**Kick-off: giant animatronic Atlas moth on an imitation tree trunk**

Our customer runs walk-through trails in wildlife parks. It wants a moving giant moth for next season, then repeat orders from other parks, and expects 20 a year. Its own fitters install and look after the figures with hand tools, so the first ones must work on site without us standing by.

What it must do:
- Read as a giant from the path: at least 2.2 m across the spread wings. Everything, moving or still, stays within a bay 3 m wide and 3 m high.
- Beat its wings 15 times a minute through about 30 degrees, both sides in step, in shows of 30 to 60 s.
- Run from the park's control cabinet: 24 V, 120 W at most, with a run signal.

Where it lives:
- Outdoors all year, in rain and sun, from -20 to +40 °C.
- It plays in wind up to 10 m/s. It must outlast a gust of 25 m/s wherever the wings have stopped, because power cuts happen.
- Visitors get over fences. A 100 N pull on a wing's edge, or 300 N hung on any branch of the trunk, must leave no damage. Nobody may reach moving machinery without a tool.

What it must fit:
- Existing footings with four M16 anchors on an 800 mm square.
- A 1.2 m service gate, with the wings off if need be.
- One lifting point for a standard 1 t shackle. The figure weighs no more than 120 kg, without the cabinet.

One fitter must be able to change the drive from behind, without taking the moth apart.

Processes and suppliers are open.

The designer's answer:

**1. Wind sets the loads**

I take 33 N on each forewing and 39 N on each hindwing at 10 m/s. One side's 72 N acts about 0.52 m from its hinge: 37 N m, or 39 N m with friction. A 25 m/s gust multiplies wind by 6.25: 450 N and 234 N m a side. With the trunk's share, I estimate 1.6 kN m at the base.

Standing free, 95 kg × 9.81 × 0.45 m resists only 420 N m, so the footing's anchors must hold it.

**2. The moth clings upright, so the motor never lifts a wing**

A moth lying on a fallen log would have level hinges. Each 10 kg wing pair, centred about 0.5 m out, would add 49 N m. Head up on a standing trunk, the hinges are upright and their bearings carry the weight.

**3. One crank drives both sides**

Two motors would need synchronising. One crank with a 25 mm throw and two push rods on 95 mm levers keeps the sides in step: asin(25/95) = 15.3 degrees each way.

- Upright hinges need 2 × 39 × 25/95 = 20.5 N m at the crank. The 24 V, 90 W motor with a 100:1 worm reducer gives 29 N m at 15 rpm. The fallen log would need 46 N m.
- The gear motor is over 250 mm long and the moth's chassis 156 mm high inside, so the drive stands in the trunk.

**4. A gust must not reach the worm**

The gust puts 234/0.095 = 2.5 kN in each rod. At mid stroke that is about 123 N m on the crank, so the reducer has a torque limiter set to 45 N m. It starts to slip at about 15 m/s. After a show, a sensor finds a flat on the crank and parks it at a dead centre, where rod force makes no torque.

Rod force still bends the crank. Overhung, 4.9 kN × 56 mm = 274 N m would put 480 MPa into the 18 mm shaft, before the peak at its shoulder. So the 12 mm pin also stands in an outer web, which runs in an 80 × 100 × 10 mm ball bearing. Crank and web are 42CrMo4. The rod ends are rated 19 kN.

**5. Hinges in a narrow body**

Each S355 shaft has 20 mm journals in two sealed flange units, with races 140 mm apart. Wing weight loads them with 49/0.14 = 350 N. The levers point inward and sit 29 mm above and below the middle, so they pass each other. Rubber buffers catch a wing if a rod comes off.

**6. Wings that unplug**

- **Spar:** 26.9 × 3.2 mm tube stands 100 mm deep in a socket. The hindwing's 244 N gust acts about 0.47 m beyond the socket: 115 N m / 1,266 mm³ = 91 MPa against 355. The two M8 cross bolts lie in the wing's plane, so their holes sit near the neutral axis for wind.
- **Frame:** a 20 × 1.5 mm tip tube, an 8 mm rim, four 6 mm ribs and a cross brace, all S355. I estimate 140 MPa at worst in the spar line.
- **Cloth:** printed polyester, wrapped round the rim and bonded to itself.
- **Drains:** 5 mm holes in the fore sockets and hindwing tips let rain out.

**7. A steel mast inside a foam tree**

A load-bearing shell would need strong joints round its service opening. A 76.1 × 5 mm S235 mast does the work instead: 1.6 kN m / 18,640 mm³ = 86 MPa at its foot, against 235. Rigid foam shells, 20 to 70 mm thick, hang on five steel formers. Beads of adhesive in 4 mm gaps take up the scatter of weldment and mouldings.

The branch stub has its own tube. At the stub's outer end, 300 N × 534 mm = 160 N m gives 127 MPa in the tube. The lug that carries it runs up to the lifting eye.

**8. Guards and service**

A 500 mm high hatch opens the back. After the crank pin, four plate screws and the two cable connections, gear motor, crank and sensor come out on one plate. The sensor's lead is freed at the driver board. Cloth boots close the chassis sides. Thorax and hatch are held by screws.

**Making it, at 20 a year**

- Plates: laser-cut, then drilled, tapped or bent; the bearing plate's seat and the bracket arms' saddles are milled. Tubes: sawn and drilled. No press tools.
- Base, mast and brackets: welded, then hot-dip galvanised, with vents for the zinc. Chassis and wings: painted after welding.
- Crank, web, shafts, bosses and rods: turned; crank and web are also milled.
- Rims: bent from rod. Ribs: sawn with a mitre.
- Trunk, body, legs and antennae: foam cast in moulds, sealed with elastic paint. The trunk takes a rigid grade, the moth a soft one.
- Cloth: wing skins are printed, stretched over their frames and hemmed; boots are laser-cut and folded.
- Driver board: made to our own layout.
- Bought: gear motor, bearings, rod ends, crank pin, buffers, sensor, enclosure, connectors and fasteners.

**Cables**

Supply enters a socket in the mast, 240 mm above the footing, and climbs inside it to a sealed box behind the hatch. Its board has a 10 A fuse, soft start and a stall trip at 9 A. The 5 A limit that it needs on its supply current isn't in the model yet. Two short cables go to motor and sensor. None crosses a joint.

**Assembly**

1. Weld and galvanise the frame; fit socket, driver box and supply cable.
2. Lay the adhesive beads and close three trunk shells on them.
3. Build the drive on its plate and pass it through the hatch opening.
4. Build chassis, hinges, rods, front bar, belly and boots on the bench. Hang the chassis on two dowels and drive four M10 screws through the front bar's windows.
5. From behind, set both wing angles by screwing the rods' free ends in or out, then fit web, outer bearing and crank pin. Close the hatch.
6. Add abdomen, head and thorax, then wings, legs and antennae.

**Check against the brief**

- Span at least 2.2 m, bay 3 × 3 m: met with the wings spread. 2.55 m at the widest point of the stroke, about 2.2 m with the wings fully forward; 2.67 m high over the eye.
- 15 beats a minute, 30 degrees, in step: met. One crank at 15 rpm swings both sides through 2 × 15.3 = 30.6 degrees.
- Run signal, shows of 30 to 60 s: met. The signal comes in on the supply cable, and the cabinet's timer sets the length.
- 24 V, 120 W: **missed** at a stall, which can draw 9 A × 24 V = 216 W until the board trips. The board must cap its supply current at 120/24 = 5 A. Whether the motor then still starts in a 10 m/s wind has to be tested.
- Running in 10 m/s: met without dampers, 20.5 of 29 N m; to be tested with dampers and current limit.
- 25 m/s gust, parked: to be tested. The tightest part is the reducer's nearer bearing, an estimated 4 to 6 kN of the 8 kN it may take at rest.
- 25 m/s gust, stopped anywhere: **missed**. Between about 23 and 40 degrees beside the dead centre that the wind drives it away from, the crank lets go only above about 19 m/s. The wings then swing through hard enough to bend levers and spar tips. Each wing hinge needs a hydraulic damper, sized from the energy of that swing; its drag at show speed costs motor torque and has to be tested.
- 100 N on a wing's edge: to be tested; I estimate 230 MPa against 355.
- 300 N on the branch: to be tested. The tube is safe at 127 MPa of 235, but its moment also bends the 8 mm lug out of its plane. The lug's stress has to be worked out before release, and the lug stiffened if it is too high.
- Weather and temperature: to be tested. The hatch has no seal; rain drains through the open foot.
- No reach to moving machinery without a tool: missed at the chassis sides, to be tested elsewhere. Hatch and thorax need a key, but the boots are only glued cloth. On each hinge a rigid shield must swing with the sockets, between guards screwed to the chassis; the gaps have to be worked out so that no finger reaches levers or rods or is caught at the shield's edges.
- Footing: met, 18 mm holes on an 800 mm square.
- Gate of 1.2 m: met, about 1.0 m wide with wings off.
- 1 t shackle: met, 22 mm eye.
- 120 kg: estimated 95 kg, up to 106 kg if every part comes out as drawn; to be weighed.
- Drive changed from behind by one fitter: met. It weighs about 7 kg and leaves through the hatch, with the moth in place.
- Installed with hand tools: met. On site there are four anchors, the supply plug and eight M8 spar bolts to fit.

The model that follows doesn't yet have the side guards, the wing dampers or the board's current limit. We won't release the figure until all three are in and it has passed every test still open above.

design.py (build123d, millimetres) builds the pieces and their assembly, and ends with product, the parts list, where each made piece names the folder of its shop programs. Its other words: bodies: what moves as one, the first standing still; joins: how the copies of a body hold; joints: a tree, each at 0 in the pose drawn; loops: pins that close a linkage; cables: drawn only; order: each copy with the way it comes from, and how far; show: about six seconds of the product at work; stands: false if it is held, hung or bolted down; mounted: what a wall, door or bench holds; along: threaded on before the wire is fixed; slings: cloth or cord fast to two bodies; in_place: wound, tied or threaded where it sits; carries: the load of its use; yearly: how many are made in a year; spec: the ratings, loads, sizes and flows of such a product; turn: leaves its place by turning; drives: what moves each axis. Part 1 of 3:

FILE: design.py
"""Giant animatronic Atlas moth on an imitation trunk: one worm gear motor flaps both wing pairs through a crank and two push rods."""
import math
from functools import cache
from itertools import groupby

from build123d import *
from build123d.topology import SkipClean


LOW = (Align.CENTER, Align.CENTER, Align.MIN)
HIGH = (Align.CENTER, Align.CENTER, Align.MAX)
X, Y, Z = Vector(1, 0, 0), Vector(0, 1, 0), Vector(0, 0, 1)
SIDES = (1, -1)  # right, left
CLEAR = {3: 3.4, 4: 4.5, 5: 5.5, 6: 6.6, 8: 9, 10: 11}
PITCH = {3: 0.5, 4: 0.7, 5: 0.8, 6: 1, 8: 1.25, 10: 1.5, 12: 1.75, 16: 1.5}
LEAD_IN = 0.5

# Axes
DRIVE_Z, CRANK_Y = 1625, 10  # the crank's axis, level with the lever pins and behind the trunk's seam, so that the hatch uncovers both its ends
HINGE_X, HINGE_Y = 65, -280  # the two upright wing hinges
WING_Z = 1650  # where forewing and hindwing meet
DIHEDRAL = 15  # the forewings stand so far forward of flat at mid stroke
THROW, LEVER = 25, 95
STROKE = round(math.degrees(math.asin(THROW / LEVER)))
HUB = Pos(HINGE_X, HINGE_Y, WING_Z) * Rot(0, 0, -DIHEDRAL)

# Base and mast
FRAME, RAIL, RAIL_WALL, RAIL_R, CROSS_X = 750, 50, 3, 5, 50
VENT_D, VENT_X = 12, 300  # the welded frame is hot-dip galvanised, and the zinc runs through every tube
ANCHOR_PITCH, ANCHOR_D, ANCHOR_PLATE, ANCHOR_T = 800, 18, 120, 8  # M16 anchors
DECK_Z = ANCHOR_T + RAIL  # the frame is bolted to a footing that stands clear of the soil
MAST_Y, MAST_D, MAST_WALL, MAST_L = 92, 76.1, 5, 2200
MAST_PLATE_D, MAST_PLATE_T, MAST_PLATE_HOLE = 150, 8, 50
MAST_Z = DECK_Z + MAST_PLATE_T
GUSSET_W, GUSSET_H, GUSSET_T = 30, 130, 6
INLET_Z, CABLE_HOLE_Z = 240, 1215
FORMERS = {"lower": (330, 740, 1150), "upper": (1820, 2230)}  # heights of the plates that carry the trunk's shells
FORMER_T, FORMER_W, FORMER_CHORD, FORMER_MOUTH, SADDLE_PLAY = 3, 22, 67, 56, 0.2
BOND_GAP, BEAD_H, BEAD_LAP, BEAD_BEARINGS = 4, 15, 5, (105, 425)  # a bead of adhesive takes up the scatter of weldment and mouldings
HOIST_T, HOIST_W, HOIST_FOOT, HOIST_WAIST, HOIST_EYE_Z, HOIST_EYE_D = 8, 44, 2070, 2330, 2645, 22  # the lifting lug, for a 1 t shackle
HOIST_HOLE, HOIST_SEAL = (22, 56), (2560, 2614)  # the oval where it leaves the trunk, and the heights between which that is filled
ARM_X, ARM_T, ARM_RISE, ARM_END, ARM_SCREW_YS, ARM_TAP = (-48, 32), 15, 68, 66, (26, 46), 20  # bright flat bar; the crank's two plates are screwed to its edges
FLANGE_Y, FLANGE_W, FLANGE_T, FLANGE_SCREW = -128, 120, 10, (30, 50)
DOWEL_X, DOWEL_D, DOWEL_L, DOWEL_PLAY = 44, 8, 20, 0.4
WINDOW_W, WINDOW_H, WINDOW_R = 60, 86, 20

# Drive
MOTOR_PLATE_T, MOTOR_PLATE_TOE, PAD_MARGIN = 8, (-84, 16), 11
GEAR_X = ARM_X[0] - MOTOR_PLATE_T
GEAR_SPIGOT, GEAR_PCD, GEAR_WIDTH, WORM_OFFSET, MOTOR_D, MOTOR_END = 60, 75, 78, 40, 80, 200  # size 40 worm reducer with a 90 W motor
LIMITER_D, LIMITER_L = 44, 10  # the disc springs and ring nut of its torque limiter
OUT_D, OUT_CHAMFER, KEY_W, KEY_L, KEY_SHAFT, KEY_HUB = 18, 1, 6, 40, 3.5, 2.8  # its hollow output, H8, and the key to DIN 6885
SHANK_L, SHANK_PLAY, SHANK_FILLET, END_TAP, END_WASHER_D, END_WASHER_T = GEAR_WIDTH - 1, 0.02, 0.8, 19, 28, 6
BALL_BORE, BALL_W, BALL_D, BALL_FACE, EYE_D, EYE_W, END_L, END_THREAD, END_NECK, END_AF = 12, 16, 22.23, 15.4, 30, 12, 50, 22, 17.5, 19  # rod end M12 to ISO 12240-4
ROD_GAP, ROD_L, ROD_THREAD, SPACER_BORE, JAM_NUT_H = 4, 226, 35, 12.1, 6
ROD_X = (ROD_GAP + BALL_W) / 2
NOSE_D, NOSE_L = 20, 8  # the bosses by which crank and web grip the two balls
CRANK_X, CRANK_D, CRANK_T, CRANK_HUB_D, CRANK_FLAT = -ROD_X - BALL_W / 2 - NOSE_L, 84, 16, 28, 37
CRANK_L = CRANK_X - GEAR_X  # from the disc's face to the shoulder
PIN_L, PIN_THREAD, PIN_THREAD_L, PIN_NECK, PIN_HEAD, PIN_DRAW = 60, 10, 16, (7.9, 3), (18, 8), 2  # shoulder screw to ISO 7379; its shoulder stops short, so that it clamps
BEARING_BORE, BEARING_D, BEARING_W, BEARING_GRIP, BEARING_PLAY = 80, 100, 10, 0.01, 0.02  # ball bearing 61816: k5 on the web, floating in an H7 bore
WEB_SHOULDER_D, WEB_SHOULDER_L = 85, ARM_X[1] + CRANK_X
BEARING_PLATE_D, BEARING_PLATE_T, BEARING_LIP_D, BEARING_FLOAT = 116, 12, 95, 0.5
SENSOR, SENSOR_L, SENSOR_GAP, SENSOR_HOLES = 18, 36, 2, (12, 26)

# Chassis and hinges
CHASSIS_T, CHASSIS_GAP, BACK_T, CHEEK_L = 5, 156, 6, 88
CHASSIS_Y = FLANGE_Y - BACK_T
CHEST_Y = -345  # the chassis' front, and the joint between thorax and belly
CHASSIS_H = CHASSIS_GAP + 2 * CHASSIS_T
CHASSIS_OUTLINE = [(60, CHASSIS_Y), (60, -226), (80, -240), (93, -268), (93, -288), (68, CHEST_Y + 2)]
CHASSIS_HOLE_D, CHASSIS_HOLE_Y = 56, -175
UNIT_L, UNIT_W, UNIT_PITCH, UNIT_HOLE, UNIT_T, UNIT_BOSS_D, UNIT_BOSS_H, UNIT_H, UNIT_RING_D, UNIT_GRUB_Z = 90, 55, 71, 10, 8, 48, 16, 22.5, 27, 19.3  # flange unit, pattern KFL004
SHAFT_D, JOURNAL_D, JOURNAL_L, JOURNAL_PLAY, END_PLAY = 30, 20, 21.5, 0.01, 1
SHAFT_L = CHASSIS_GAP - 2 * UNIT_H - END_PLAY  # the play takes up the welded chassis' tolerance
ROOT_T, ROOT_PLATE, ROOT_R = 8, (-23, 30, -64, 35), 6  # the plate on the shaft: behind, before, below and above the wing line
ROOT_U = SHAFT_D / 2 + ROOT_T
LEVER_T, LEVER_W, LEVER_END_D, BOSS_H, BOSS_D, BOSS_NOSE, BOSS_SPIGOT = 10, 28, 30, 16, 22, 6, 18
LEVER_RISE = BALL_W / 2 + BOSS_H + LEVER_T / 2
BAR_W, BAR_H, BAR_T, BAR_SCREW, BAR_SINK_D, BAR_WINDOW = 140, 154, 6, (10, 66), 13.6, 22
LUG_W, LUG_H, LUG_T, LUG_NOTCH = 40, 24, 8, (8, 6)
POST_W, POST_WAIST, POST_Y, BUFFER_D, BUFFER_H, BUFFER_STUD = 24, 14, -220, 20, 15, 6
BACKING_T, BACKING_W, BACKING_R, BACKING_TAB, BACKING_HOOK, THORAX_SCREW_Y = 2, 90, 3, (20, 20), (14, 13), -334  # the thorax's plate; width and reach of its tab and its hooks
SPINE_D, SPINE_WALL, SPINE_L = 20, 2, 280
LIMB_ROD_D, LIMB_SOCKET_D, LIMB_SOCKET_L, LIMB_BORE = 8, 14, 26, 8.2

# Driver box
BOX_W, BOX_H, BOX_D, BOX_WALL, BOX_LID, BOX_AT = 100, 110, 42, 3, 4, (50, 1455)
BOX_POST, BOX_EAR, BOX_EAR_T, BOX_PLATE_T = (44, 49), (40, 63), 4, 6
GLAND_XS, GLAND_Z = (-26, 0, 26), 22
BOARD_W, BOARD_H, BOARD_T, BOARD_Y, BOARD_Z, BOARD_HOLES = 76, 66, 1.6, 8, 9, (68, 58)
TERMINALS = {"sensor": (-21, -24), "motor": (0, -24), "supply": (21, -24)}

# Trunk: rows of height, centre x and diameter
TRUNK = [(DECK_Z, -42, 406), (150, -41, 403), (235, -39, 406), (395, -35, 421), (535, -33, 432), (675, -29, 422), (815, -27, 404), (960, -27, 385), (1105, -26, 372), (1300, -23, 360),
         (1500, -19, 347), (1810, -13, 334), (2020, -7, 323), (2180, -5, 317), (2315, -3, 312), (2425, 1, 312), (2530, -2, 305), (2650, -8, 278)]
TRUNK_SPANS, SEAM_LAP = 20, 2
ROOM = [(0, -46, 376), (260, -24, 312), (1240, -24, 312), (1700, -15, 294), (1790, -6, 268), (2300, -6, 268), (2550, -1, 252)]  # its hollow, in rows like those of TRUNK; the wall is 20 to 70 thick
LIP, LIP_L, LIP_GAP = (2, 10), 14, 1  # the front shell's lip laps into the back shells: from and to outside the room, its length, and the room for adhesive
BREAK = [(-155, 2590), (-110, 2610), (-76, 2604), (-30, 2634), (12, 2616), (46, 2625), (80, 2610), (110, 2616), (145, 2595)]  # the broken top, x and height
END_CROWN, END_R = 0.06, 6  # of the top and of the branch's end
GRAIN_COUNT, GRAIN_SLOPE = 44, 0.25  # lines on each half, and how steep their flanks are; the finest grain is left off
FIGURE = [(276, 280, 22, 260, 9), (283, 770, 20, 220, 7), (250, 1200, 20, 260, 5), (293, 2130, 22, 240, 8), (90, 750, 25, 300, 9), (110, 1950, 25, 280, 8)]  # where the grain parts: bearing, height, width, length, spread
ARCHES = [(278, 265, 13, 80), (280, 380, 17, 170), (282, 505, 21, 240), (283, 560, 26, 270), (284, 615, 31, 280), (286, 680, 14, 45), (288, 735, 15, 45), (290, 795, 17, 50),
          (292, 850, 20, 60), (300, 2275, 24, 110)]  # in the grain: bearing and height of the crown, half width, drop
SCAR = [(281, 2504), (292, 2496), (303, 2482), (314, 2460), (325, 2432)]  # the cut under the top: bearing, height
ARCH_DEPTH, SCAR_DEPTH, CARVE_SLOPE = 3.5, 6, 0.7
BRANCH_ROOT, BRANCH_RISE, BRANCH_LINES = (-125, 0, 2148), 17, 14
BRANCH = [(0, 104), (90, 92), (135, 86), (200, 81), (290, 80), (370, 80), (432, 78)]  # along, diameter
COLLAR, COLLAR_SINK = 44, 5  # where the branch flares into the trunk
BRANCH_TUBE_D, BRANCH_TUBE_END, BRANCH_BEAD_L = 26.9, 390, 80
PORT_W, PORT_H, PORT_R, INLET_PORT_D, DRAFT = 130, 176, 10, 80, 1  # for the chassis, behind the belly, and for the supply's plug at the back
HATCH_LOW, HATCH_HIGH, HATCH_GAP = 1265, 1765, 3  # the whole back comes off between these heights; it has no seal, and rain drains through the open foot
HATCH_BAR_L, HATCH_BAR_W, HATCH_BAR_T, HATCH_SCREW = 44, 30, 6, (70, 215)
HATCH_PAD, HATCH_FLOOR, HATCH_WELL_D, SLEEVE_D, SLEEVE_BORE, HATCH_WASHER = 50, 12, 32, 16, 10.5, (6.4, 25, 3)  # each screw floats 2 mm each way in its sleeve

# Wings: corners of the rim rod as span, height and bend radius, from the hinge at WING_Z
FOREWING = [(40, 70, 0), (610, 527, 620), (985, 552, 470), (1215, 422, 45), (1193, 346, 35), (955, 353, 50), (922, -45, 110), (745, -82, 220), (560, -6, 500), (46, 2, 0)]
HINDWING = [(42, -9, 0), (590, 4, 300), (805, -135, 60), (793, -270, 600), (803, -420, 600), (782, -640, 200), (680, -815, 400), (628, -928, 50),
            (478, -952, 450), (340, -922, 25), (324, -825, 150), (256, -735, 80), (152, -340, 1500), (66, -100, 16), (40, -86, 0)]
RIM_D, RIB_D, CLOTH, FAN_T = 8, 6, 0.4, 2.5
SKIN_ROOT, HEM_W, HEM_START, HEM_NOTCH, HEM_BOND = 36, 22, 45, 4, 0.2  # the cloth is wrapped right round the rim and bonded to itself; the hem is notched where the frame meets the rim
SOCKET_D, SPAR_D, PIPE_WALL, SOCKET_L, SPAR_START, SOCKET_HOLES = 33.7, 26.9, 3.2, 115, 15, (66, 100)  # cold-drawn tubes, true within 0.1 and greased where they fit
TIP_D, TIP_WALL, TIP_LAP, SPAR_L, PLUG_L = 20, 1.5, 50, 400, 12
DRAIN_D, SOCKET_DRAIN, TIP_DRAIN = 5, 10, 14  # rain leaves the fore sockets and the hindwings' tips by a hole underneath, so far from their shut lower ends
TIP_BACK = (RIM_D + TIP_D) / 2  # the tip crosses behind the rim
SPAR_BACK = TIP_BACK + (SPAR_D - 2 * PIPE_WALL - TIP_D) / 2  # and lies against the front of the spar's bore
FAN_BACK = SPAR_D / 2 - SPAR_BACK
BRACE_AT, BRACE_T, BRACE_WEB, BRACE_END = 700, 4, 6, (15, 8)  # a cross brace behind the cloth ties ribs and rim to the spar
RIB_PROUD, RIB_LAP, RIB_TIP = FAN_BACK + FAN_T + RIB_D / 2, 38, 0.5  # the ribs lie on the fan plate and show as veins, which sink toward the rim
WINGS = {  # rim before the hinge, lag behind DIHEDRAL, forward pitch; the spar's root height and angle; centre, bearings and radii of the ribs' fan
    "fore": dict(offset=22, lag=0, pitch=0, rim=FOREWING, root=11, angle=21, focus=(-10, 18), ribs=(29, 22, 12, 4), fan=(165, 215)),
    "hind": dict(offset=6, lag=2, pitch=15, rim=HINDWING, root=-32, angle=-42, focus=(10, -22), ribs=(-13, -29, -46, -56), fan=(150, 200)),
}

THORAX_Z, THORAX_W, THORAX_H, THORAX_D, THORAX_FOOT = 1622, 210, 196, 82, 1544
THORAX_GROOVE, GROOVE_R, GROOVE_DEPTH = ((1538, 58), (1580, 39), (1625, 23), (1665, 18), (1716, 20)), 16, 6  # height, x
BELLY = [(CHEST_Y, 204, 204), (-322, 210, 218), (-298, 212, 222), (-240, 210, 220), (-205, 205, 214), (-175, 197, 207), (-135, 182, 198)]  # y, width, height
BELLY_FOOT, BELLY_TOP, BELLY_SEAT_D = 1522, 1728, 354
SLOT_Y, ROOM_W, ROOM_H, ROOM_Y, NUT_GROOVE = -232, 140, 178, -186, (18, 192)
SHOULDER = [(118, SLOT_Y), (79, -318), (51, CHEST_Y)]  # its edge over and under the wing slots
BOOT_T, BOOT_H, BOOT_R, BOOT_OUT = 1, 154, 4, 31  # the boots pass so far outside the hinges, clear of the bearing units
BOOT_LAND, BOOT_FOLDS, BOOT_FLAT = 99, (70, 44), (24, -42)  # x where they start on the belly and where they fold; their flat part, behind and before the hinge
ABDOMEN_Y = -330
ABDOMEN = [(THORAX_FOOT, 136), (1508, 160), (1446, 180), (1383, 183), (1312, 177), (1242, 162), (1190, 142), (1156, 108)]  # height and diameter at each groove
ABDOMEN_TAIL, ABDOMEN_SWELL = 1130, 0.11
HEAD_Y = -290
HEAD_W, HEAD_L, HEAD_H, EYE_R, EYE_AT, HEAD_NOTCH, KEY_WAY_R = 124, 104, 42, 23, (47, 18), (37, -33, 24), 8
LIMB_LEAN = 25  # of the antennae and of the fore and hind legs
ANTENNA_AT, ANTENNA_ROLLS = (20, -320), (-52, 92)  # the right one is turned broadside, the left one edge on
ANTENNA = [(30, -11, 11, 22), (60, -20, 8, 24), (95, -45, 1, 25), (125, -56, 14, 26), (165, -58, 68, 27), (215, -48, 108, 27), (290, -19, 130, 26), (355, 20, 143, 24), (420, 81, 154, 19), (465, 132, 161, 11), (490, 159, 165, 5)]  # along, edges, thickness
ANTENNA_ROD = [(3, 0, 0), (45, 0, 30), (112, -24, 40), (380, 94, 0)]
TEETH, TEETH_SPAN, TOOTH_W, TOOTH_DEPTH = 19, (135, 462), 20, 6
VEIN_ROOTS, VEIN_SWEEP, VEIN_R, VEIN_DEPTH = (160, 200, 240, 280, 320, 360), 70, 5, 2
LEG_Y, LEG_HEIGHTS, LEG_HOLE_D, LEG_HOLE_L = -203, (35, -8, -48), 10, 70
LEG = [(3, 0, 0), (75, 0, 60), (212, -12, 32), (196, 70, 60), (150, 125, 0)]
LEG_GIRTH = [(52, 16), (60, 28), (78, 33), (105, 41), (145, 40), (180, 30), (200, 34), (220, 26), (255, 28), (283, 20), (295, 23), (310, 17), (322, 20), (335, 13)]  # along the rod, diameter
LEG_CLAW = 14  # the foam runs so far past the rod


def sin(degrees):
    return math.sin(math.radians(degrees))


def cos(degrees):
    return math.cos(math.radians(degrees))


def fade(t):
    t = min(max(t, 0), 1)
    return t * t * (3 - 2 * t)


def steps(start, end, count):
    return [start + (end - start) * k / count for k in range(count + 1)]


def between(rows, x):
    """The row at x, on curves that pass through the given rows and never overshoot them."""
    rows = sorted(rows)
    x = min(max(x, rows[0][0]), rows[-1][0])
    k = max(i for i in range(len(rows) - 1) if rows[i][0] <= x)
    rate = lambda i, c: (rows[i + 1][c] - rows[i][c]) / (rows[i + 1][0] - rows[i][0])

    def slope(i, c):
        p, q = rate(max(i - 1, 0), c), rate(min(i, len(rows) - 2), c)
        return 2 * p * q / (p + q) if p * q > 0 else 0

    h = rows[k + 1][0] - rows[k][0]
    t = (x - rows[k][0]) / h
    return [rows[k][c] + fade(t) * (rows[k + 1][c] - rows[k][c]) + h * t * (1 - t) * ((1 - t) * slope(k, c) - t * slope(k + 1, c)) for c in range(1, len(rows[0]))]


def sculpted(rings):
    """A smooth solid through closed rings of points."""
    return Solid.make_loft([Wire([Edge.make_spline(ring, periodic=True, parameters=list(range(len(ring) + 1)))]) for ring in rings])


def oval(bearing, width, height, fullness):
    """A point of an oval: fullness 2 is an ellipse, 4 nearly a rounded box."""
    r = (abs(2 * cos(bearing) / width) ** fullness + abs(2 * sin(bearing) / height) ** fullness) ** (-1 / fullness)
    return r * cos(bearing), r * sin(bearing)


def bent(corners):
    """The straights and arcs of a rod through corners (x, y, bend radius): (start, end) or (start, middle, end)."""
    points, runs = [Vector(x, y) for x, y, _ in corners], []
    here = points[0]
    for a, b, c, (_, _, r) in zip(points, points[1:], points[2:], corners[1:]):
        u, v = (b - a).normalized(), (c - b).normalized()
        half = u.get_angle(v) / 2
        reach = r * sin(half) / cos(half)
        runs += [(here, b - u * reach), (b - u * reach, b + (v - u).normalized() * (r / cos(half) - r), b + v * reach)]
        here = b + v * reach
    return runs + [(here, points[-1])]


def course(corners):
    return Wire([Edge.make_line(*run) if len(run) == 2 else Edge.make_three_point_arc(*run) for run in bent(corners)])


def bent_rod(corners, d):
    path = course(corners)
    with BuildPart() as rod:
        with BuildSketch(Plane(path @ 0, z_dir=path % 0)):
            Circle(d / 2)
        sweep(path=path)
    return rod.part


def gouge(points, r):
    """What a round gouge takes along the arc through three points."""
    path = Edge.make_three_point_arc(*points)
    return Solid.sweep(Face(Wire.make_circle(r, Plane(path @ 0, z_dir=path % 0))), path)


def pipe(d, length, wall=0, mitre=0):
    """Rod or tube along x from the origin; its start may be mitred."""
    with BuildPart() as stock:
        with BuildSketch(Plane.YZ.offset(-d if mitre else 0)):
            Circle(d / 2)
            if wall:
                Circle(d / 2 - wall, mode=Mode.SUBTRACT)
        extrude(amount=length + (d if mitre else 0))
        if mitre:
            split(bisect_by=Plane((0, 0, 0), z_dir=(cos(mitre), -sin(mitre), 0)))
    return stock.part


def box_tube(size, wall, r, length):
    """Square tube along x, about the origin."""
    with BuildPart() as tube:
        with BuildSketch(Plane.YZ):
            RectangleRounded(size, size, r)
            RectangleRounded(size - 2 * wall, size - 2 * wall, r - wall, mode=Mode.SUBTRACT)
        extrude(amount=length / 2, both=True)
    return tube.part


def turned(profile):
    """A round piece about z from its half section (radius, z)."""
    with BuildPart() as piece:
        with BuildSketch(Plane.XZ):
            Polygon(*profile, align=None)
        revolve(axis=Axis.Z)
    return piece.part


def at(origin, x, z):
    return Location(Plane(origin, x_dir=x, z_dir=z))


def sided(place, side, flat=False):
    """A place on the right (side 1), or its twin on the left; a flat piece is turned over there."""
    if side > 0:
        return place
    p, twin = Plane(place), lambda v: Vector(-v.X, v.Y, v.Z)
    return at(twin(p.origin), twin(p.x_dir), twin(p.z_dir) * (-1 if flat else 1))



def grain_bearing(k, z):
    even = k % (2 * GRAIN_COUNT) * 180 / GRAIN_COUNT
    turn = math.radians(even)
    wander = 3 * math.sin(z / 330 + 3 * turn) + 1.2 * math.sin(z / 210 - 5 * turn) + 0.4 * math.sin(31 * turn)
    wander += sum(spread * math.tanh((even - b) / 7) * math.exp(-((even - b) / w) ** 2 - ((z - h) / l) ** 2) for b, h, w, l, spread in FIGURE)
    return k * 180 / GRAIN_COUNT + wander * grain_strength(k)


def grain_strength(k):
    return fade(abs(sin(k * 180 / GRAIN_COUNT)) / 0.65)


def grain(k, z):
    """Bearing and relief of the k-th line of the bark, ridges and furrows in turn. Both run out at the seam."""
    before, bearing, after = (grain_bearing(k + i, z) for i in (-1, 0, 1))
    width = math.radians(min(after - before, 400 / GRAIN_COUNT)) / 4 * between(TRUNK, z)[1]
    swell = 1.5 * math.sin(7 * math.radians(bearing) + 1.5 * math.sin(z / 400))
    return bearing, (GRAIN_SLOPE * width * (0.5 - k % 2) + swell) * grain_strength(k) * fade((TRUNK[-1][0] - z) / 250)


def on_trunk(bearing, z, out=0):
    x, d = between(TRUNK, z)
    return Vector(x + (d / 2 + out) * cos(bearing), (d / 2 + out) * sin(bearing), z)


def on_bark(k, z):
    bearing, relief = grain(k, z)
    return on_trunk(bearing, z, relief)


def over_end(start, corner, inward, ridge_x, height):
    """Two runs that close a line: round the edge at corner, and over the crowned end to the seam."""
    lift = lambda p: Vector(p.X, p.Y, height(p.X) - END_CROWN * abs(p.Y))
    edge = Edge.make_bezier(start, lift(corner), lift(corner + inward * END_R), weights=[1, 0.7, 1])
    return [[edge @ t for t in steps(0, 1, 4)], [lift(edge @ 1 + (Vector(ridge_x, 0) - edge @ 1) * t) for t in steps(0, 1, 6)]]


def stripped(lines, side, foot):
    """A half body of strips between neighbouring lines; each line starts with a straight from foot(its first point)."""
    lines = [[[p if abs(p.Y) > 0.01 else p - Y * side * SEAM_LAP for p in run] for run in line] for line in lines]
    chains = [[Edge.make_line(foot(line[0][0]), line[0][0]), *(Edge.make_spline(run, parameters=list(range(len(run)))) for run in line)] for line in lines]
    strips = [Face.make_surface_from_curves(a, b) for left, right in zip(chains, chains[1:]) for a, b in zip(left, right)]
    feet, ridge = [chain[0] @ 0 for chain in chains], Wire.make_polygon([line[-1][-1] for line in lines], close=False)
    seam = Wire([*chains[0], *ridge.edges(), *reversed(chains[-1]), Edge.make_line(feet[-1], feet[0])])
    return Solid(Shell([*strips, Face(Wire.make_polygon(feet)), Face(seam)]))


def stem(side):
    height, lines = lambda x: between(BREAK, x)[0], []
    for k in range(GRAIN_COUNT + 1):
        corner = Vector(0, 0, TRUNK[-1][0])
        for _ in range(4):
            corner = on_bark(side * k, height(corner.X) - END_CROWN * abs(corner.Y))
        bark = [on_bark(side * k, z) for z in steps(DECK_Z - 10, corner.Z - END_R, TRUNK_SPANS)]
        bearing = side * k * 180 / GRAIN_COUNT
        lines.append([bark, *over_end(bark[-1], corner, -Vector(cos(bearing), sin(bearing)), TRUNK[-1][1] + 110 * (1 - 2 * k / GRAIN_COUNT), height)])
    return stripped(lines, side, lambda p: Vector(p.X, p.Y, 0))


BRANCH_PLACE = Pos(BRANCH_ROOT) * Rot(0, BRANCH_RISE - 90, 0)
BRANCH_TUBE_START = (BRANCH_ROOT[0] + HOIST_T / 2) / cos(BRANCH_RISE)  # on the lifting lug


def branch(side):
    end, lines = BRANCH[-1][0], []
    placed = lambda p: (BRANCH_PLACE * Pos(p)).position

    def on_collar(out, t):
        root = out * (between(BRANCH, 2 * COLLAR)[0] / 2 + COLLAR * (1 - t) ** 2)
        for _ in range(4):
            p = placed(root)
            x, d = between(TRUNK, p.Z)
            root += Z * (d / 2 - math.hypot(p.X - x, p.Y))
        return root + Z * ((COLLAR + COLLAR_SINK) * t * t - COLLAR_SINK)

    for k in range(BRANCH_LINES + 1):
        bearing = side * k * 180 / BRANCH_LINES
        out = Vector(cos(bearing), sin(bearing))
        collar, corner = [on_collar(out, t) for t in steps(0, 1, 5)], out * BRANCH[-1][1] / 2
        relief = lambda along: (0.5 - k % 2) * 1.4 * fade(abs(out.Y) / 0.8) * (1 + 0.5 * math.sin(along / 60 + k))
        bark = [collar[-1], *(out * (between(BRANCH, z)[0] / 2 + relief(z)) + Z * z for z in steps(collar[-1].Z, end - END_R - END_CROWN * abs(corner.Y), 8)[1:])]
        runs = [collar, bark, *over_end(bark[-1], corner, -out, 12 * (1 - 2 * k / BRANCH_LINES), lambda x: end)]
        lines.append([[placed(p) for p in run] for run in runs])
    return stripped(lines, side, lambda p: Vector(BRANCH_ROOT[0] + 30, p.Y, p.Z))


def carving(path, depth):
    """What a V tool takes out of the bark along a path of (bearing, height); it runs out at both ends."""
    middle, over = Edge.make_spline([on_trunk(*p) for p in path]), 5
    sections = []
    for t in steps(0, 1, 12):
        p = middle @ t
        out = (p - Vector(between(TRUNK, p.Z)[0], 0, p.Z)).normalized()
        across, tip = out.cross(middle % t).normalized(), p - out * (depth - (depth + over - 1) * (2 * t - 1) ** 6)
        sections.append(Wire.make_polygon([tip, *(tip + (out + across * way / CARVE_SLOPE) * (depth + over) for way in (1, -1))]))
    return Solid.make_loft(sections)


@cache
def trunk_body(side):
    """The back half (side 1) or the front half of the solid trunk with its branch stub. It runs on past its foot and its seam."""
    with SkipClean():
        body = stem(side).fuse(branch(side))
        if side < 0:
            for bearing, z, half, drop in ARCHES:
                body = body.cut(carving([(bearing + half * t, z - drop * (0.6 * t ** 2 + 0.4 * t ** 4)) for t in steps(-1, 1, 10)], ARCH_DEPTH))
            body = body.cut(carving(SCAR, SCAR_DEPTH))
    return body


def room_at(z):
    """Centre x and radius of the trunk's hollow."""
    low, high = next(pair for pair in zip(ROOM, ROOM[1:]) if z <= pair[1][0])
    _, x, d = (a + (b - a) * (z - low[0]) / (high[0] - low[0]) for a, b in zip(low, high))
    return x, d / 2


def seam_strips(inner, outer, length, short):
    """Strips that stand on the seam's plane beside the hollow, below and above the hatch."""
    with BuildPart() as strips:
        with BuildSketch(Plane.XZ):
            for low, high in ((DECK_Z + short, HATCH_LOW - short), (HATCH_HIGH + short, ROOM[-1][0] - 20 - short)):
                rows = [(z, *room_at(z)) for z in (low, *(z for z, _, _ in ROOM if low < z < high), high)]
                for side in SIDES:
                    Polygon(*[(x + side * (r + inner), z) for z, x, r in rows], *[(x + side * (r + outer), z) for z, x, r in reversed(rows)], align=None)
        extrude(amount=-length, taper=2 * DRAFT)
    return strips.part


def seam_lips():
    return seam_strips(*LIP, LIP_L, 8)


def hoist_hole(low=ROOM[-1][0] - 10, high=HOIST_EYE_Z):
    with BuildPart() as hole:
        with BuildSketch(Plane.XY.offset(low)):
            Ellipse(HOIST_HOLE[0] / 2, HOIST_HOLE[1] / 2)
        extrude(amount=high - low)
    return hole.part


def trunk_hollow():
    with BuildPart() as hollow:
        for z, x, d in ROOM:
            with BuildSketch(Plane((x, 0, z))):
                Circle(d / 2)
        loft(ruled=True)
    return hollow.part


def trunk_room(side):
    """The hollow with the ways for the branch's tube and the lifting lug; at the back, with the rebates for the lips."""
    hollow, eye_way, rebates = trunk_hollow(), hoist_hole(), seam_strips(-LIP[1], LIP[1] + LIP_GAP, LIP_L + LIP_GAP, -5)
    with BuildPart() as room:
        add([hollow, eye_way, *[rebates] * (side > 0)])
        with Locations(BRANCH_PLACE * Pos(0, 0, BRANCH_TUBE_START)):
            Cylinder(BRANCH_TUBE_D / 2 + BOND_GAP, BRANCH_TUBE_END - BRANCH_TUBE_START, align=LOW)
        with Locations(BRANCH_PLACE * Pos(0, 0, BRANCH_TUBE_END)):
            Cone(BRANCH_TUBE_D / 2 + BOND_GAP, BRANCH_TUBE_D / 2, 3 * BOND_GAP, align=LOW)
    return room.part


def trunk_port():
    with BuildPart() as port:
        with BuildSketch(Plane.XZ.offset(20)):
            with Locations((0, DRIVE_Z)):
                RectangleRounded(PORT_W, PORT_H, PORT_R)
        extrude(amount=200, taper=-DRAFT)
    return port.part


def inlet_port():
    with BuildPart() as port:
        with BuildSketch(Plane.XZ.offset(-MAST_Y)):
            with Locations((0, INLET_Z)):
                Circle(INLET_PORT_D / 2)
        extrude(amount=-150, taper=-DRAFT)
    return port.part


SHELLS = {"Trunk front": (-1, 0, DECK_Z, 3000), "Trunk back foot": (1, 0, DECK_Z, HATCH_LOW), "Trunk back top": (1, 0, HATCH_HIGH, 3000),
          "Hatch": (1, HATCH_GAP, HATCH_LOW + HATCH_GAP, HATCH_HIGH - HATCH_GAP)}  # side, y of its seam face, from, to
HATCH_SEAT = Plane((0, MAST_Y + HATCH_BAR_T / 2, (HATCH_LOW + HATCH_HIGH) / 2), x_dir=X, z_dir=Y)
HATCH_PADS = [Location(HATCH_SEAT) * Pos(side * HATCH_SCREW[0], way * HATCH_SCREW[1]) for side in SIDES for way in (1, -1)]


def trunk_shell(name, room, *openings):
    side, seam, low, high = SHELLS[name]
    body, lips = trunk_body(side), seam_lips()
    with SkipClean(), BuildPart() as shell:
        add(body)
        with Locations((0, seam, low)):
            Box(1400, 300, high - low, align=(Align.CENTER, Align.MIN if side > 0 else Align.MAX, Align.MIN), mode=Mode.INTERSECT)
        if side < 0:
            add(lips)
        for hollow in (room, *openings):
            add(hollow, mode=Mode.SUBTRACT)
    return shell.part


def make_trunk_front():
    return trunk_shell("Trunk front", trunk_room(-1), trunk_port())


def make_trunk_back_foot():
    return trunk_shell("Trunk back foot", trunk_room(1), inlet_port())


def make_trunk_back_top():
    return trunk_shell("Trunk back top", trunk_room(1))


def hatch_room():
    """The trunk's hollow, less the four pads by which the hatch lies on its bars."""
    hollow = trunk_hollow()
    with BuildPart() as room:
        add(hollow)
        for pad in HATCH_PADS:
            with BuildSketch(pad):
                RectangleRounded(HATCH_PAD, HATCH_PAD, 8)
            extrude(amount=80, taper=-DRAFT, mode=Mode.SUBTRACT)
    return room.part


def hatch_wells():
    with BuildPart() as wells:
        with Locations(*[pad * Pos(0, 0, HATCH_FLOOR) for pad in HATCH_PADS]):
            Cone(HATCH_WELL_D / 2, HATCH_WELL_D / 2 + 2, 80, align=LOW)
            Cone(SLEEVE_D / 2, SLEEVE_D / 2 + 0.2, HATCH_FLOOR, align=HIGH)
    return wells.part


def make_hatch():
    return trunk_shell("Hatch", hatch_room(), hatch_wells())


# ---- Wings, drawn flat: x along the span, y up, z toward the visitors

def meets_rim(wing, start, angle, short=0):
    """How far a line runs until it is short of the rim's middle, and the mitre that lies against the rim there."""
    rim, way = course(WINGS[wing]["rim"]), Vector(cos(angle), sin(angle))
    run = 100
    while (gap := rim.distance_to(start + way * run) - short) > 0.005:
        run += gap
    along = rim.tangent_at(rim.closest_points(start + way * run)[0])
    return run, round(math.degrees(math.atan(along.dot(way) / way.cross(along).Z)))


@cache
def ribs(wing):
    """Each rib's place, length and mitre: it runs from the rim back to the fan plate."""
    w, found = WINGS[wing], []
    for angle in w["ribs"]:
        way = Vector(cos(angle), sin(angle))
        start = Vector(w["focus"]) + way * (w["fan"][1] - RIB_LAP)
        run, mitre = meets_rim(wing, start, angle, RIM_D / 2)
        back = (Z * (RIB_PROUD - RIB_TIP) - way * (run - RIB_LAP)).normalized()
        found.append((at(start + way * run + Z * RIB_TIP, back, back.cross(way.cross(Z))), round(run), mitre))
    return found


def rib(wing, k):
    return pipe(RIB_D, ribs(wing)[k][1], mitre=ribs(wing)[k][2])


@cache
def spar_place(wing):
    """Where the spar's axis leaves the root plate, in the product; x runs along the spar."""
    w = WINGS[wing]
    sheet, hub = Plane(wing_place(wing)), Plane(HUB)
    point, way = sheet.from_local_coords((ROOT_U, w["root"], -SPAR_BACK)), sheet.x_dir * cos(w["angle"]) + sheet.y_dir * sin(w["angle"])
    across = hub.x_dir.cross(way).normalized()
    return at(point + way * ((ROOT_U - hub.to_local_coords(point).X) / way.dot(hub.x_dir)), way, across)


def spar_mitre(wing):
    return round(Plane(spar_place(wing)).x_dir.get_angle(Plane(HUB).x_dir), 1)


@cache
def tip_length(wing):
    start = Plane(wing_place(wing)).to_local_coords((spar_place(wing) * Pos(SPAR_START + SPAR_L - TIP_LAP, 0, 0)).position)
    return round(meets_rim(wing, Vector(start.X, start.Y), WINGS[wing]["angle"])[0] + 2)


def wing_place(wing):
    w = WINGS[wing]
    return HUB * Rot(0, 0, w["lag"]) * Pos(0, -w["offset"], 0) * Rot(90 - w["pitch"], 0, 0)


def wing_face(wing):
    """All that the middle of the rim encloses, run on a little past the root."""
    corners = list(WINGS[wing]["rim"])
    for end, near in ((0, 1), (-1, -2)):
        (x, y, _), (x1, y1, _) = corners[end], corners[near]
        corners[end] = (SKIN_ROOT - 12, y + (y1 - y) * (SKIN_ROOT - 12 - x) / (x1 - x), 0)
    edge = course(corners)
    return Face(Wire([*edge.edges(), Edge.make_line(edge @ 1, edge @ 0)]))


def spar_line(wing):
    """Start and direction of the spar, seen from the front."""
    w = WINGS[wing]
    return Vector(ROOT_U, w["root"]), Vector(cos(w["angle"]), sin(w["angle"]))


def brace_plane(wing):
    """The brace stands on edge, square to the spar: x runs across the wing, y toward the visitors."""
    start, way = spar_line(wing)
    return Plane(start + way * BRACE_AT, x_dir=Z.cross(way), z_dir=way)


def cross_brace(wing):
    """It is threaded on the tip spar; ribs and rim lie on its upper edge."""
    plane, step, depth = brace_plane(wing), *BRACE_END
    middle, bore = plane.offset(BRACE_T / 2), TIP_D / 2 + SADDLE_PLAY / 2
    low, high = (side * round(meets_rim(wing, middle.origin, WINGS[wing]["angle"] + side * 90)[0] + 2) for side in (-1, 1))
    seats = [middle.to_local_coords(middle.intersect(Axis(place.position, Plane(place).x_dir))) for place, _, _ in ribs(wing)]
    crown = sorted([(0, bore + BRACE_WEB - TIP_BACK), *((p.X, p.Y - RIB_D / 2) for p in seats if low + 2 * step < p.X < high - 2 * step)])
    under, keel = -RIM_D / 2, -TIP_BACK - bore - BRACE_WEB
    with BuildPart() as brace:
        with BuildSketch():
            Polygon((low, under - depth), (0, keel), (high, under - depth), (high, under), (high - step, under), *reversed(crown), (low + step, under), (low, under), align=None)
            with Locations((0, -TIP_BACK)):
                Circle(bore, mode=Mode.SUBTRACT)
        extrude(amount=BRACE_T)
    return brace.part


@cache
def hem_runs(wing):
    """From and to where along the rim the hem wraps it: all but where ribs, spar, socket, brace and fan plate are in its way."""
    w, rim, (root, way) = WINGS[wing], course(WINGS[wing]["rim"]), spar_line(wing)
    to_rim = lambda start, angle: Edge.make_line(start, start + Vector(cos(angle), sin(angle)) * meets_rim(wing, start, angle)[0])
    members = [(to_rim(Vector(w["focus"]) + Vector(cos(angle), sin(angle)) * w["fan"][0], angle), RIB_D) for angle in w["ribs"]]
    members += [(to_rim(root + way * (BRACE_AT + BRACE_T / 2), w["angle"] + turn), BRACE_T) for turn in (90, -90)]
    members += [(to_rim(root, w["angle"]), TIP_D), (Edge.make_line(root, root + way * SOCKET_L), SOCKET_D), (fan_plate(wing).faces().sort_by(Axis.Z)[0], 0)]

    def free(along):
        start, inward = rim @ (along / rim.length), (rim % (along / rim.length)).cross(Z)
        return all(Edge.make_line(start, start + inward * HEM_W).distance_to(member) > width / 2 + HEM_NOTCH for member, width in members)

    runs = [list(run) for clear, run in groupby(range(HEM_START, int(rim.length) - HEM_START, 2 * HEM_NOTCH), free) if clear]
    return [(run[0], run[-1]) for run in runs if run[-1] - run[0] > HEM_W]


def behind_hem(wing, cloth):
    """The room behind each stretch of the hem. The cloth passes right round the rod, rises at 45 degrees, and is bonded and stitched
    to its own back; the seam allowance stands off behind the stitches"""
    r, top, end = RIM_D / 2 + cloth, RIM_D / 2 - HEM_BOND - cloth, HEM_W - cloth
    leaves = (r * cos(45), -r * sin(45))
    with BuildSketch() as section:
        with BuildLine():
            ThreePointArc((-r, 0), (0, -r), leaves)
            Polyline(leaves, (r / cos(45) + top, top), (end, top), (end, -2 * RIM_D), (-RIM_D, -2 * RIM_D), (-RIM_D, 0), (-r, 0))
        make_face()
    rim, tuck = course(WINGS[wing]["rim"]), 0.6 * cloth
    runs = [rim.trim((start + tuck) / rim.length, (stop - tuck) / rim.length) for start, stop in hem_runs(wing)]
    return [sweep(Plane(run @ 0, x_dir=(run % 0).cross(Z), z_dir=-(run % 0)) * section.sketch, path=run) for run in runs]


def wing_pad(wing, cloth):
    """Rim and ribs as the cloth lies on them, thicker by cloth."""
    r, veins, rooms = RIM_D / 2 + cloth, ribs(wing), behind_hem(wing, cloth)
    with BuildPart() as pad:
        with BuildSketch(Plane.XY.offset(-RIM_D)):
            add(wing_face(wing))
            offset(amount=r, kind=Kind.INTERSECTION)
        extrude(amount=RIM_D + r, dir=(0, 0, 1))
        fillet(pad.edges().group_by(Axis.Z)[-1].filter_by(lambda e: e.center().X > SKIN_ROOT - 10), r)
        for place, length, _ in veins:
            plane = Plane(place)
            with BuildSketch(Plane(plane.origin, x_dir=plane.x_dir, z_dir=plane.y_dir)):
                with Locations(((length + RIM_D) / 2, 0)):
                    SlotCenterToCenter(length - RIM_D, RIB_D + 2 * cloth)
                split(bisect_by=Plane.XZ)
            revolve(axis=Axis(plane.origin, plane.x_dir))
        with SkipClean():
            add(rooms, mode=Mode.SUBTRACT)
    return pad.part


@cache
def wing_skin(wing):
    """Printed polyester cloth, stretched over ribs and rim and hemmed round the rim."""
    outer, inner = wing_pad(wing, CLOTH), wing_pad(wing, 0)
    with SkipClean(), BuildPart() as skin:
        add(outer)
        add(inner, mode=Mode.SUBTRACT)
        with Locations((SKIN_ROOT, 0, -RIM_D / 2 - CLOTH)):
            Box(1500, 2500, 50, align=(Align.MIN, Align.CENTER, Align.MIN), mode=Mode.INTERSECT)
    return skin.part


def fan_plate(wing):
    w = WINGS[wing]
    with BuildPart() as plate:
        with BuildSketch():
            add(wing_face(wing))
            offset(amount=-RIM_D / 2, kind=Kind.INTERSECTION)
            with Locations(w["focus"]):
                Circle(w["fan"][1], mode=Mode.INTERSECT)
                Circle(w["fan"][0], mode=Mode.SUBTRACT)
        extrude(amount=FAN_T, dir=(0, 0, 1))
    return plate.part


def wing_socket(wing):
    tube = pipe(SOCKET_D, SOCKET_L, PIPE_WALL, spar_mitre(wing))
    with BuildPart() as socket:
        add(tube)
        with Locations(*[(x, 0, 0) for x in SOCKET_HOLES]):
            Cylinder(CLEAR[8] / 2, 2 * SOCKET_D, rotation=(90, 0, 0), mode=Mode.SUBTRACT)
    return socket.part


def make_spar():
    tube = pipe(SPAR_D, SPAR_L, PIPE_WALL)
    with BuildPart() as spar:
        add(tube)
        with Locations(*[(x - SPAR_START, 0, 0) for x in SOCKET_HOLES]):
            Cylinder(CLEAR[8] / 2, 2 * SPAR_D, rotation=(90, 0, 0), mode=Mode.SUBTRACT)
    return spar.part


def make_fore_socket():
    tube = wing_socket("fore")
    with BuildPart() as socket:
        add(tube)
        with Locations((SOCKET_DRAIN, 0, 0)):
            Cylinder(DRAIN_D / 2, SOCKET_D, rotation=(90, 0, 0), align=LOW, mode=Mode.SUBTRACT)
    return socket.part


def make_forewing_tip_spar():
    return pipe(TIP_D, tip_length("fore"), TIP_WALL)


def make_forewing_fan_plate():
    return fan_plate("fore")


def make_forewing_brace():
    return cross_brace("fore")


def make_forewing_rim():
    return bent_rod(FOREWING, RIM_D)


def make_forewing_rib_a():
    return rib("fore", 0)


def make_forewing_rib_b():
    return rib("fore", 1)


def make_forewing_rib_c():
    return rib("fore", 2)


def make_forewing_rib_d():
    return rib("fore", 3)


def make_right_forewing_skin():
    return wing_skin("fore")


def make_left_forewing_skin():
    return mirror(wing_skin("fore"), Plane.XY)


def make_hind_socket():
    return wing_socket("hind")


def make_hindwing_tip_spar():
    tube = pipe(TIP_D, tip_length("hind"), TIP_WALL)
    with BuildPart() as tip:
        add(tube)
        with Locations((tip_length("hind") - TIP_DRAIN, 0, 0)):
            Cylinder(DRAIN_D / 2, TIP_D, rotation=(-90, 0, 0), align=LOW, mode=Mode.SUBTRACT)
    return tip.part


def make_hindwing_fan_plate():
    return fan_plate("hind")


def make_hindwing_brace():
    return cross_brace("hind")


def make_hindwing_rim():
    return bent_rod(HINDWING, RIM_D)


def make_hindwing_rib_a():
    return rib("hind", 0)


def make_hindwing_rib_b():
    return rib("hind", 1)


def make_hindwing_rib_c():
    return rib("hind", 2)


def make_hindwing_rib_d():
    return rib("hind", 3)


def make_right_hindwing_skin():
    return wing_skin("hind")


def make_left_hindwing_skin():
    return mirror(wing_skin("hind"), Plane.XY)


# ---- Body, drawn where it sits

def thorax_fullness(size):
    return 2 + 0.7 * size


def on_thorax(x, z):
    size = 1
    for _ in range(8):
        n = thorax_fullness(size)
        size = (abs(2 * x / THORAX_W) ** n + abs(2 * (z - THORAX_Z) / THORAX_H) ** n) ** (1 / n)
    return Vector(x, CHEST_Y - THORAX_D * math.sqrt(1 - size ** 2.5), z)


@cache
def thorax_body():
    """A dome; two grooves part its side lobes from the middle ridge."""
    rings, top = [], THORAX_GROOVE[-1][0]
    for turn in steps(-6, 84, 12):
        size, y = cos(max(turn, 0)) ** 0.8, CHEST_Y - THORAX_D * sin(turn)
        rings.append([Vector(x, y, THORAX_Z + z) for x, z in (oval(b, THORAX_W * size, THORAX_H * size, thorax_fullness(size)) for b in steps(0, 360, 32)[:-1])])
    centre = lambda side, z: on_thorax(side * between(THORAX_GROOVE, z)[0], z) - Y * (GROOVE_R + 2 - (GROOVE_DEPTH + 2) * fade((top - z) / 20))
    grooves = [Solid.make_loft([Wire.make_circle(GROOVE_R, Plane(centre(side, z), x_dir=-Y)) for z in steps(THORAX_GROOVE[0][0], top, 14)]) for side in SIDES]
    return sculpted(rings).cut(*grooves)


BAR = at((0, CHEST_Y, DRIVE_Z), -X, Y)
BAR_SCREWS = [(side * BAR_SCREW[0], way * BAR_SCREW[1]) for way in (1, -1) for side in SIDES]
HOOK_BEND = round(BAR_T + BACKING_T * (0.5 + cos(45)) + 0.2 - FLANGE_SCREW[1] - BAR_WINDOW / 2, 1)  # the hooks lie on the lower edges of the front bar's windows
BACKING = [(HOOK_BEND - BACKING_HOOK[1], BACKING_T / 2 + BACKING_HOOK[1], 0), (HOOK_BEND, BACKING_T / 2, BACKING_R),
           ((CHASSIS_H + BACKING_T) / 2, BACKING_T / 2, BACKING_R), ((CHASSIS_H + BACKING_T) / 2, BACKING_TAB[1], 0)]  # the middle of the sheet: height, depth, bend radius
BACKING_BODY = (HOOK_BEND + 3 * BACKING_T, CHASSIS_H / 2 - 3 * BACKING_T)


def backing_outline(low, high):
    """The thorax's plate from the front, with hooks that reach down to low and a tab that reaches up to high."""
    with BuildSketch() as outline:
        with Locations((0, BACKING_BODY[0])):
            RectangleRounded(BACKING_W, BACKING_BODY[1] - BACKING_BODY[0], 4, align=(Align.CENTER, Align.MIN))
        Rectangle(BACKING_TAB[0], high, align=(Align.CENTER, Align.MIN))
        with GridLocations(2 * FLANGE_SCREW[0], 1, 2, 1):
            Rectangle(BACKING_HOOK[0], -low, align=(Align.CENTER, Align.MAX))
    return outline.sketch


def make_thorax_plate():
    """It is bonded into the thorax. Two hooks slant down into the front bar, and the screw through its tab keeps them there"""
    path, outline = Plane.YZ * course(BACKING), backing_outline(-CHASSIS_H, CHASSIS_H)
    with BuildPart() as plate:
        with BuildSketch(Plane(path @ 0, x_dir=X, z_dir=path % 0)):
            Rectangle(2 * BACKING_W, BACKING_T)
        sweep(path=path)
        extrude(outline, amount=2 * BACKING_TAB[1], both=True, mode=Mode.INTERSECT)
        with Locations((0, CHASSIS_H / 2, BACKING_T + THORAX_SCREW_Y - CHEST_Y)):
            Cylinder(CLEAR[6] / 2, 4 * BACKING_T, rotation=(90, 0, 0), mode=Mode.SUBTRACT)
    return plate.part


def thorax_recess():
    """The seat of its plate"""
    low, high = HOOK_BEND - 2 * BACKING_T, CHASSIS_H / 2 + BACKING_T + 1
    with BuildPart() as recess:
        with BuildSketch(BAR):
            with Locations((0, (low + high) / 2)):
                RectangleRounded(BACKING_W + 2, high - low, 4)
        extrude(amount=-BACKING_T)
    return recess.part


def make_thorax():
    dome, recess = thorax_body(), thorax_recess()
    with BuildPart() as thorax:
        add(dome)
        with Locations((0, CHEST_Y, THORAX_FOOT)):
            Box(300, 200, 300, align=(Align.CENTER, Align.MAX, Align.MIN), mode=Mode.INTERSECT)
        add(recess, mode=Mode.SUBTRACT)
    return thorax.part


@cache
def belly_body():
    rings = [[Vector(x, y, DRIVE_Z + z) for x, z in (oval(b, *between(BELLY, y), 4) for b in steps(0, 360, 32)[:-1])] for y in steps(BELLY[0][0], BELLY[-1][0], 9)]
    return sculpted(rings)


def belly_room():
    """The chassis' room, open to the front, with the wing slots on both sides. Shoulders cover the chassis plates and their nuts, and slant back clear of the wings."""
    with BuildPart() as room:
        with BuildSketch(Plane.XZ.offset(-ROOM_Y)):
            with Locations((0, DRIVE_Z)):
                RectangleRounded(ROOM_W, ROOM_H, 4)
            with Locations((0, DRIVE_Z - 6)):
                RectangleRounded(ROOM_W + 38, ROOM_H - 50, 8)
        extrude(amount=200)
        with BuildSketch(Plane.XZ.offset(-SLOT_Y)):
            with Locations((0, DRIVE_Z)):
                Rectangle(400, CHASSIS_H + 2)
                with GridLocations(2 * HINGE_X, 1, 2, 1):
                    RectangleRounded(*NUT_GROOVE, 3)
        extrude(amount=200)
        with BuildSketch(Plane.XY.offset(DRIVE_Z)):
            for side in SIDES:
                Polygon(*[(side * x, y) for x, y in (*SHOULDER, (200, CHEST_Y), (200, SLOT_Y))], align=None)
        extrude(amount=150, both=True)
        with BuildSketch(Plane.XY.offset(DRIVE_Z)):
            with Locations((0, ANTENNA_AT[1] - 38)):
                RectangleRounded(2 * ANTENNA_AT[0] + 48, 100, 10)
        extrude(amount=150)
        with BuildSketch(Plane.XY.offset(DRIVE_Z)):
            with Locations((0, ABDOMEN_Y - 32)):
                RectangleRounded(SPINE_D + 16, 100, 10)
        extrude(amount=-150)
        with Locations((0, SLOT_Y / 2, DRIVE_Z)):
            Box(FLANGE_W + 0.2, -SLOT_Y, CHASSIS_H + 0.2)
    return room.part


def moulded_belly():
    room = belly_room()
    with BuildPart() as belly:
        add(belly_body())
        with Locations((0, 0, BELLY_FOOT)):
            Box(300, 800, BELLY_TOP - BELLY_FOOT, align=LOW, mode=Mode.INTERSECT)
        with Locations((between(TRUNK, DRIVE_Z)[0], 0, DRIVE_Z)):
            Cylinder(BELLY_SEAT_D / 2, 300, mode=Mode.SUBTRACT)
        add(room, mode=Mode.SUBTRACT)
    return belly.part

def make_belly():
    blank = moulded_belly()
    with BuildPart() as belly:
        add(blank)
        with Locations(*[leg * Rot(0, 90, 0) for leg in LEGS]):
            Cylinder(LEG_HOLE_D / 2, LEG_HOLE_L, align=LOW, mode=Mode.SUBTRACT)
    return belly.part


BOOT_REAR, BOOT_FRONT = (tuple((HUB * Pos(BOOT_OUT, behind, 0)).position)[:2] for behind in BOOT_FLAT)
BOOT = [(BOOT_LAND, SLOT_Y - BOOT_T / 2, 0), (BOOT_FOLDS[0], SLOT_Y - BOOT_T / 2, BOOT_R), (*BOOT_REAR, BOOT_R), (*BOOT_FRONT, BOOT_R), (BOOT_FOLDS[1], BOOT_FRONT[1], BOOT_R),
        (BOOT_FOLDS[1], CHEST_Y + BAR_T + BOOT_T / 2, BOOT_R), (BAR_W / 2, CHEST_Y + BAR_T + BOOT_T / 2, 0)]
BOOT_FACE = Plane((*BOOT_REAR, 0), x_dir=-Plane(HUB).y_dir, z_dir=-Plane(HUB).x_dir)  # x runs forward along the flat part, y up from the chassis' middle


def boot_holes():
    """The ovals where the two sockets pass through the boot's flat part."""
    with BuildSketch() as holes:
        for wing in WINGS:
            socket = Plane(Pos(0, 0, -DRIVE_Z) * spar_place(wing))
            centre = BOOT_FACE.to_local_coords(BOOT_FACE.intersect(Axis(socket.origin, socket.x_dir)))
            with Locations((centre.X, centre.Y)):
                Ellipse(SOCKET_D / 2 / cos(spar_mitre(wing)), SOCKET_D / 2, rotation=math.degrees(math.atan2(socket.x_dir.Z, socket.x_dir.dot(BOOT_FACE.x_dir))))
    return holes.sketch


def make_right_root_boot():
    """A curtain of coated cloth that shuts the chassis' side from belly to front bar. It is sealed round both sockets, and a fold at each end lets it follow them."""
    path, holes = course(BOOT), boot_holes()
    with BuildPart() as boot:
        with BuildSketch(Plane(path @ 0, x_dir=Z, z_dir=path % 0)):
            Rectangle(BOOT_H, BOOT_T)
        sweep(path=path)
        extrude(BOOT_FACE * holes, amount=BOOT_T, both=True, mode=Mode.SUBTRACT)
    return boot.part


def make_left_root_boot():
    return mirror(make_right_root_boot(), Plane.YZ)


@cache
def abdomen_body():
    """Eight segments, parted by soft grooves."""
    grooves = [Vector(d / 2, z) for z, d in ABDOMEN]
    with BuildPart() as body:
        with BuildSketch(Plane.XZ) as half:
            with BuildLine():
                for a, b in zip(grooves, grooves[1:]):
                    SagittaArc(a, b, ABDOMEN_SWELL * (b - a).length)
                TangentArc((0, ABDOMEN_TAIL), grooves[-1], tangent=(1, 0))
                Polyline((0, ABDOMEN_TAIL), (0, grooves[0].Y), grooves[0])
            make_face()
            fillet([v for v in half.vertices() if v.X > 1 and v.Y < grooves[0].Y - 1], 6)
        revolve(axis=Axis.Z)
        with Locations((0, CHEST_Y - ABDOMEN_Y, BELLY_FOOT)):
            Box(300, 200, 50, align=(Align.CENTER, Align.MIN, Align.MIN), mode=Mode.SUBTRACT)  # the belly's seat
    return body.part


def spine_hole(past=5):
    end = DRIVE_Z - CHASSIS_GAP / 2 - CHASSIS_T - SPINE_L
    return turned([(0, end), (SPINE_D / 2 + 0.1, end), (SPINE_D / 2 + 2.8, THORAX_FOOT + 1), (SPINE_D / 2 + 3.2, THORAX_FOOT + past), (0, THORAX_FOOT + past)])


def make_abdomen():
    body, hole = abdomen_body(), spine_hole()
    with BuildPart() as abdomen:
        add(body)
        add(hole, mode=Mode.SUBTRACT)
    return abdomen.part


def make_head():
    dome = sculpted([[Vector(*oval(b, HEAD_W * cos(t), HEAD_L * cos(t), 2), HEAD_H * sin(t)) for b in steps(0, 360, 16)[:-1]] for t in steps(0, 84, 7)])
    with BuildPart() as head:
        add(dome)
        with Locations(*[Location((side * EYE_AT[0], EYE_AT[1], -1), (0, 0, 90 + 90 * side)) for side in (1, -1)]):
            Sphere(EYE_R)
        with Locations(*[(side * HEAD_NOTCH[0], HEAD_NOTCH[1], 0) for side in (1, -1)]):
            Cone(HEAD_NOTCH[2] - 1, HEAD_NOTCH[2] + 1, 2 * HEAD_H, mode=Mode.SUBTRACT)  # the antennae rise here
        with Locations((0, THORAX_SCREW_Y - HEAD_Y - 2, 0)):
            Cone(KEY_WAY_R - 1, KEY_WAY_R + 1, 2 * HEAD_H, mode=Mode.SUBTRACT)  # a key reaches the thorax's screw here
        split(bisect_by=Plane.XY.offset(0.5))
    return head.part


def on_antenna(along, bearing, out=0):
    """A point on the antenna's lens-shaped section: its edges lie at 0 and 180, its midrib at 90."""
    low, high, thick = between(ANTENNA, along)
    rise = thick / 2 * sin(bearing) * (1 - 0.3 * cos(bearing) ** 2 * fade((along - 70) / 70))
    return Vector(along, (low + high) / 2 + (high - low) / 2 * cos(bearing), rise + math.copysign(out, rise))


@cache
def antenna_body():
    """A feather: veins sweep from its midrib toward the tip, and both edges are toothed."""
    leaf = sculpted([[on_antenna(along, b) for b in steps(90, 450, 12)[:-1]] for along in steps(ANTENNA[0][0], ANTENNA[-1][0], 23)])
    cuts = []
    for edge, inward in ((0, -1), (180, 1)):
        line = Edge.make_spline([on_antenna(along, edge) for along in steps(*TEETH_SPAN, 12)])
        for t in steps(0, 1, TEETH - 1):
            notch = Plane(line @ t, x_dir=line % t, z_dir=(0, 0, 1))
            corners = [(x, inward * y, -20) for x, y in ((-TOOTH_W / 4, TOOTH_DEPTH), (-TOOTH_W / 2, -TOOTH_DEPTH), (TOOTH_W, -TOOTH_DEPTH))]
            cuts.append(Solid.extrude(Face(Wire.make_polygon([notch.from_local_coords(c) for c in corners])), (0, 0, 40)))
        for along in VEIN_ROOTS:
            for face in (1, -1):
                ends = [on_antenna(along + VEIN_SWEEP * t, face * (90 + inward * (4 + 52 * t)), out) for t, out in ((0, VEIN_R + 1), (0.5, VEIN_R - VEIN_DEPTH), (1, VEIN_R + 1))]
                cuts.append(gouge(ends, VEIN_R))
    with SkipClean():
        return leaf.cut(*cuts)


def make_antenna_rod():
    return bent_rod(ANTENNA_ROD, LIMB_ROD_D)


def make_antenna():
    body, rod = antenna_body(), make_antenna_rod()
    with BuildPart() as antenna:
        add(body)
        add(rod, mode=Mode.SUBTRACT)
    return antenna.part


LEG_ROD = [*LEG[:-1], (*tuple(Vector(LEG[-1][:2]) - (Vector(LEG[-1][:2]) - Vector(LEG[-2][:2])).normalized() * LEG_CLAW)[:2], 0)]


@cache
def leg_body():
    """Hip, thigh, shin and a jointed foot."""
    path, rings = course(LEG), []
    for along in steps(LEG_GIRTH[0][0], path.length, 34):
        place, r = Plane(path @ (along / path.length), x_dir=(0, 0, 1), z_dir=path % (along / path.length)), between(LEG_GIRTH, along)[0] / 2
        rings.append([place.from_local_coords((r * cos(b), r * sin(b), 0)) for b in steps(0, 360, 8)[:-1]])
    return sculpted(rings)


def make_leg_rod():
    return bent_rod(LEG_ROD, LIMB_ROD_D)


def make_leg():
    body, rod = leg_body(), make_leg_rod()
    with BuildPart() as leg:
        add(body)
        add(rod, mode=Mode.SUBTRACT)
    return leg.part


def make_leaning_socket():
    return pipe(LIMB_SOCKET_D, LIMB_SOCKET_L, (LIMB_SOCKET_D - LIMB_BORE) / 2, LIMB_LEAN)


def make_straight_socket():
    return pipe(LIMB_SOCKET_D, LIMB_SOCKET_L, (LIMB_SOCKET_D - LIMB_BORE) / 2)


# ---- Base and mast

def make_base_rail():
    tube = box_tube(RAIL, RAIL_WALL, RAIL_R, FRAME + 10)
    with BuildPart() as rail:
        add(tube)
        for side in (1, -1):
            split(bisect_by=Plane((side * (FRAME - RAIL) / 2, 0, 0), z_dir=(-side, -1, 0)))
        with GridLocations(2 * VENT_X, 1, 2, 1):
            Cylinder(VENT_D / 2, RAIL, align=HIGH, mode=Mode.SUBTRACT)  # vents and drains
    return rail.part


def make_cross_rail():
    tube = box_tube(RAIL, RAIL_WALL, RAIL_R, FRAME - 2 * RAIL)
    with BuildPart() as rail:
        add(tube)
        with GridLocations(2 * VENT_X, 1, 2, 1):
            Cylinder(VENT_D / 2, RAIL, align=HIGH, mode=Mode.SUBTRACT)  # vents and drains
    return rail.part


def make_anchor_plate():
    with BuildPart() as plate:
        with BuildSketch():
            with Locations((-10, -10)):
                RectangleRounded(ANCHOR_PLATE, ANCHOR_PLATE, 15)
            Circle(ANCHOR_D / 2, mode=Mode.SUBTRACT)
        extrude(amount=ANCHOR_T)
    return plate.part


def make_mast_plate():
    with BuildPart() as plate:
        with BuildSketch():
            Circle(MAST_PLATE_D / 2)
            Circle(MAST_PLATE_HOLE / 2, mode=Mode.SUBTRACT)  # vent and drain
        extrude(amount=MAST_PLATE_T)
    return plate.part


def make_mast():
    with BuildPart() as mast:
        with BuildSketch():
            Circle(MAST_D / 2)
            Circle(MAST_D / 2 - MAST_WALL, mode=Mode.SUBTRACT)
        extrude(amount=MAST_L)
        with BuildSketch(Plane.YZ):
            with Locations((0, CABLE_HOLE_Z - MAST_Z)):
                Circle(16 / 2)  # M16 x 1.5, for a cable gland
        extrude(amount=MAST_D, mode=Mode.SUBTRACT)
        with BuildSketch(Plane.XZ):
            with Locations((0, INLET_Z - MAST_Z)):
                Circle(16 / 2)  # M16 x 1.5, for the supply's socket
        extrude(amount=-MAST_D, mode=Mode.SUBTRACT)
    return mast.part
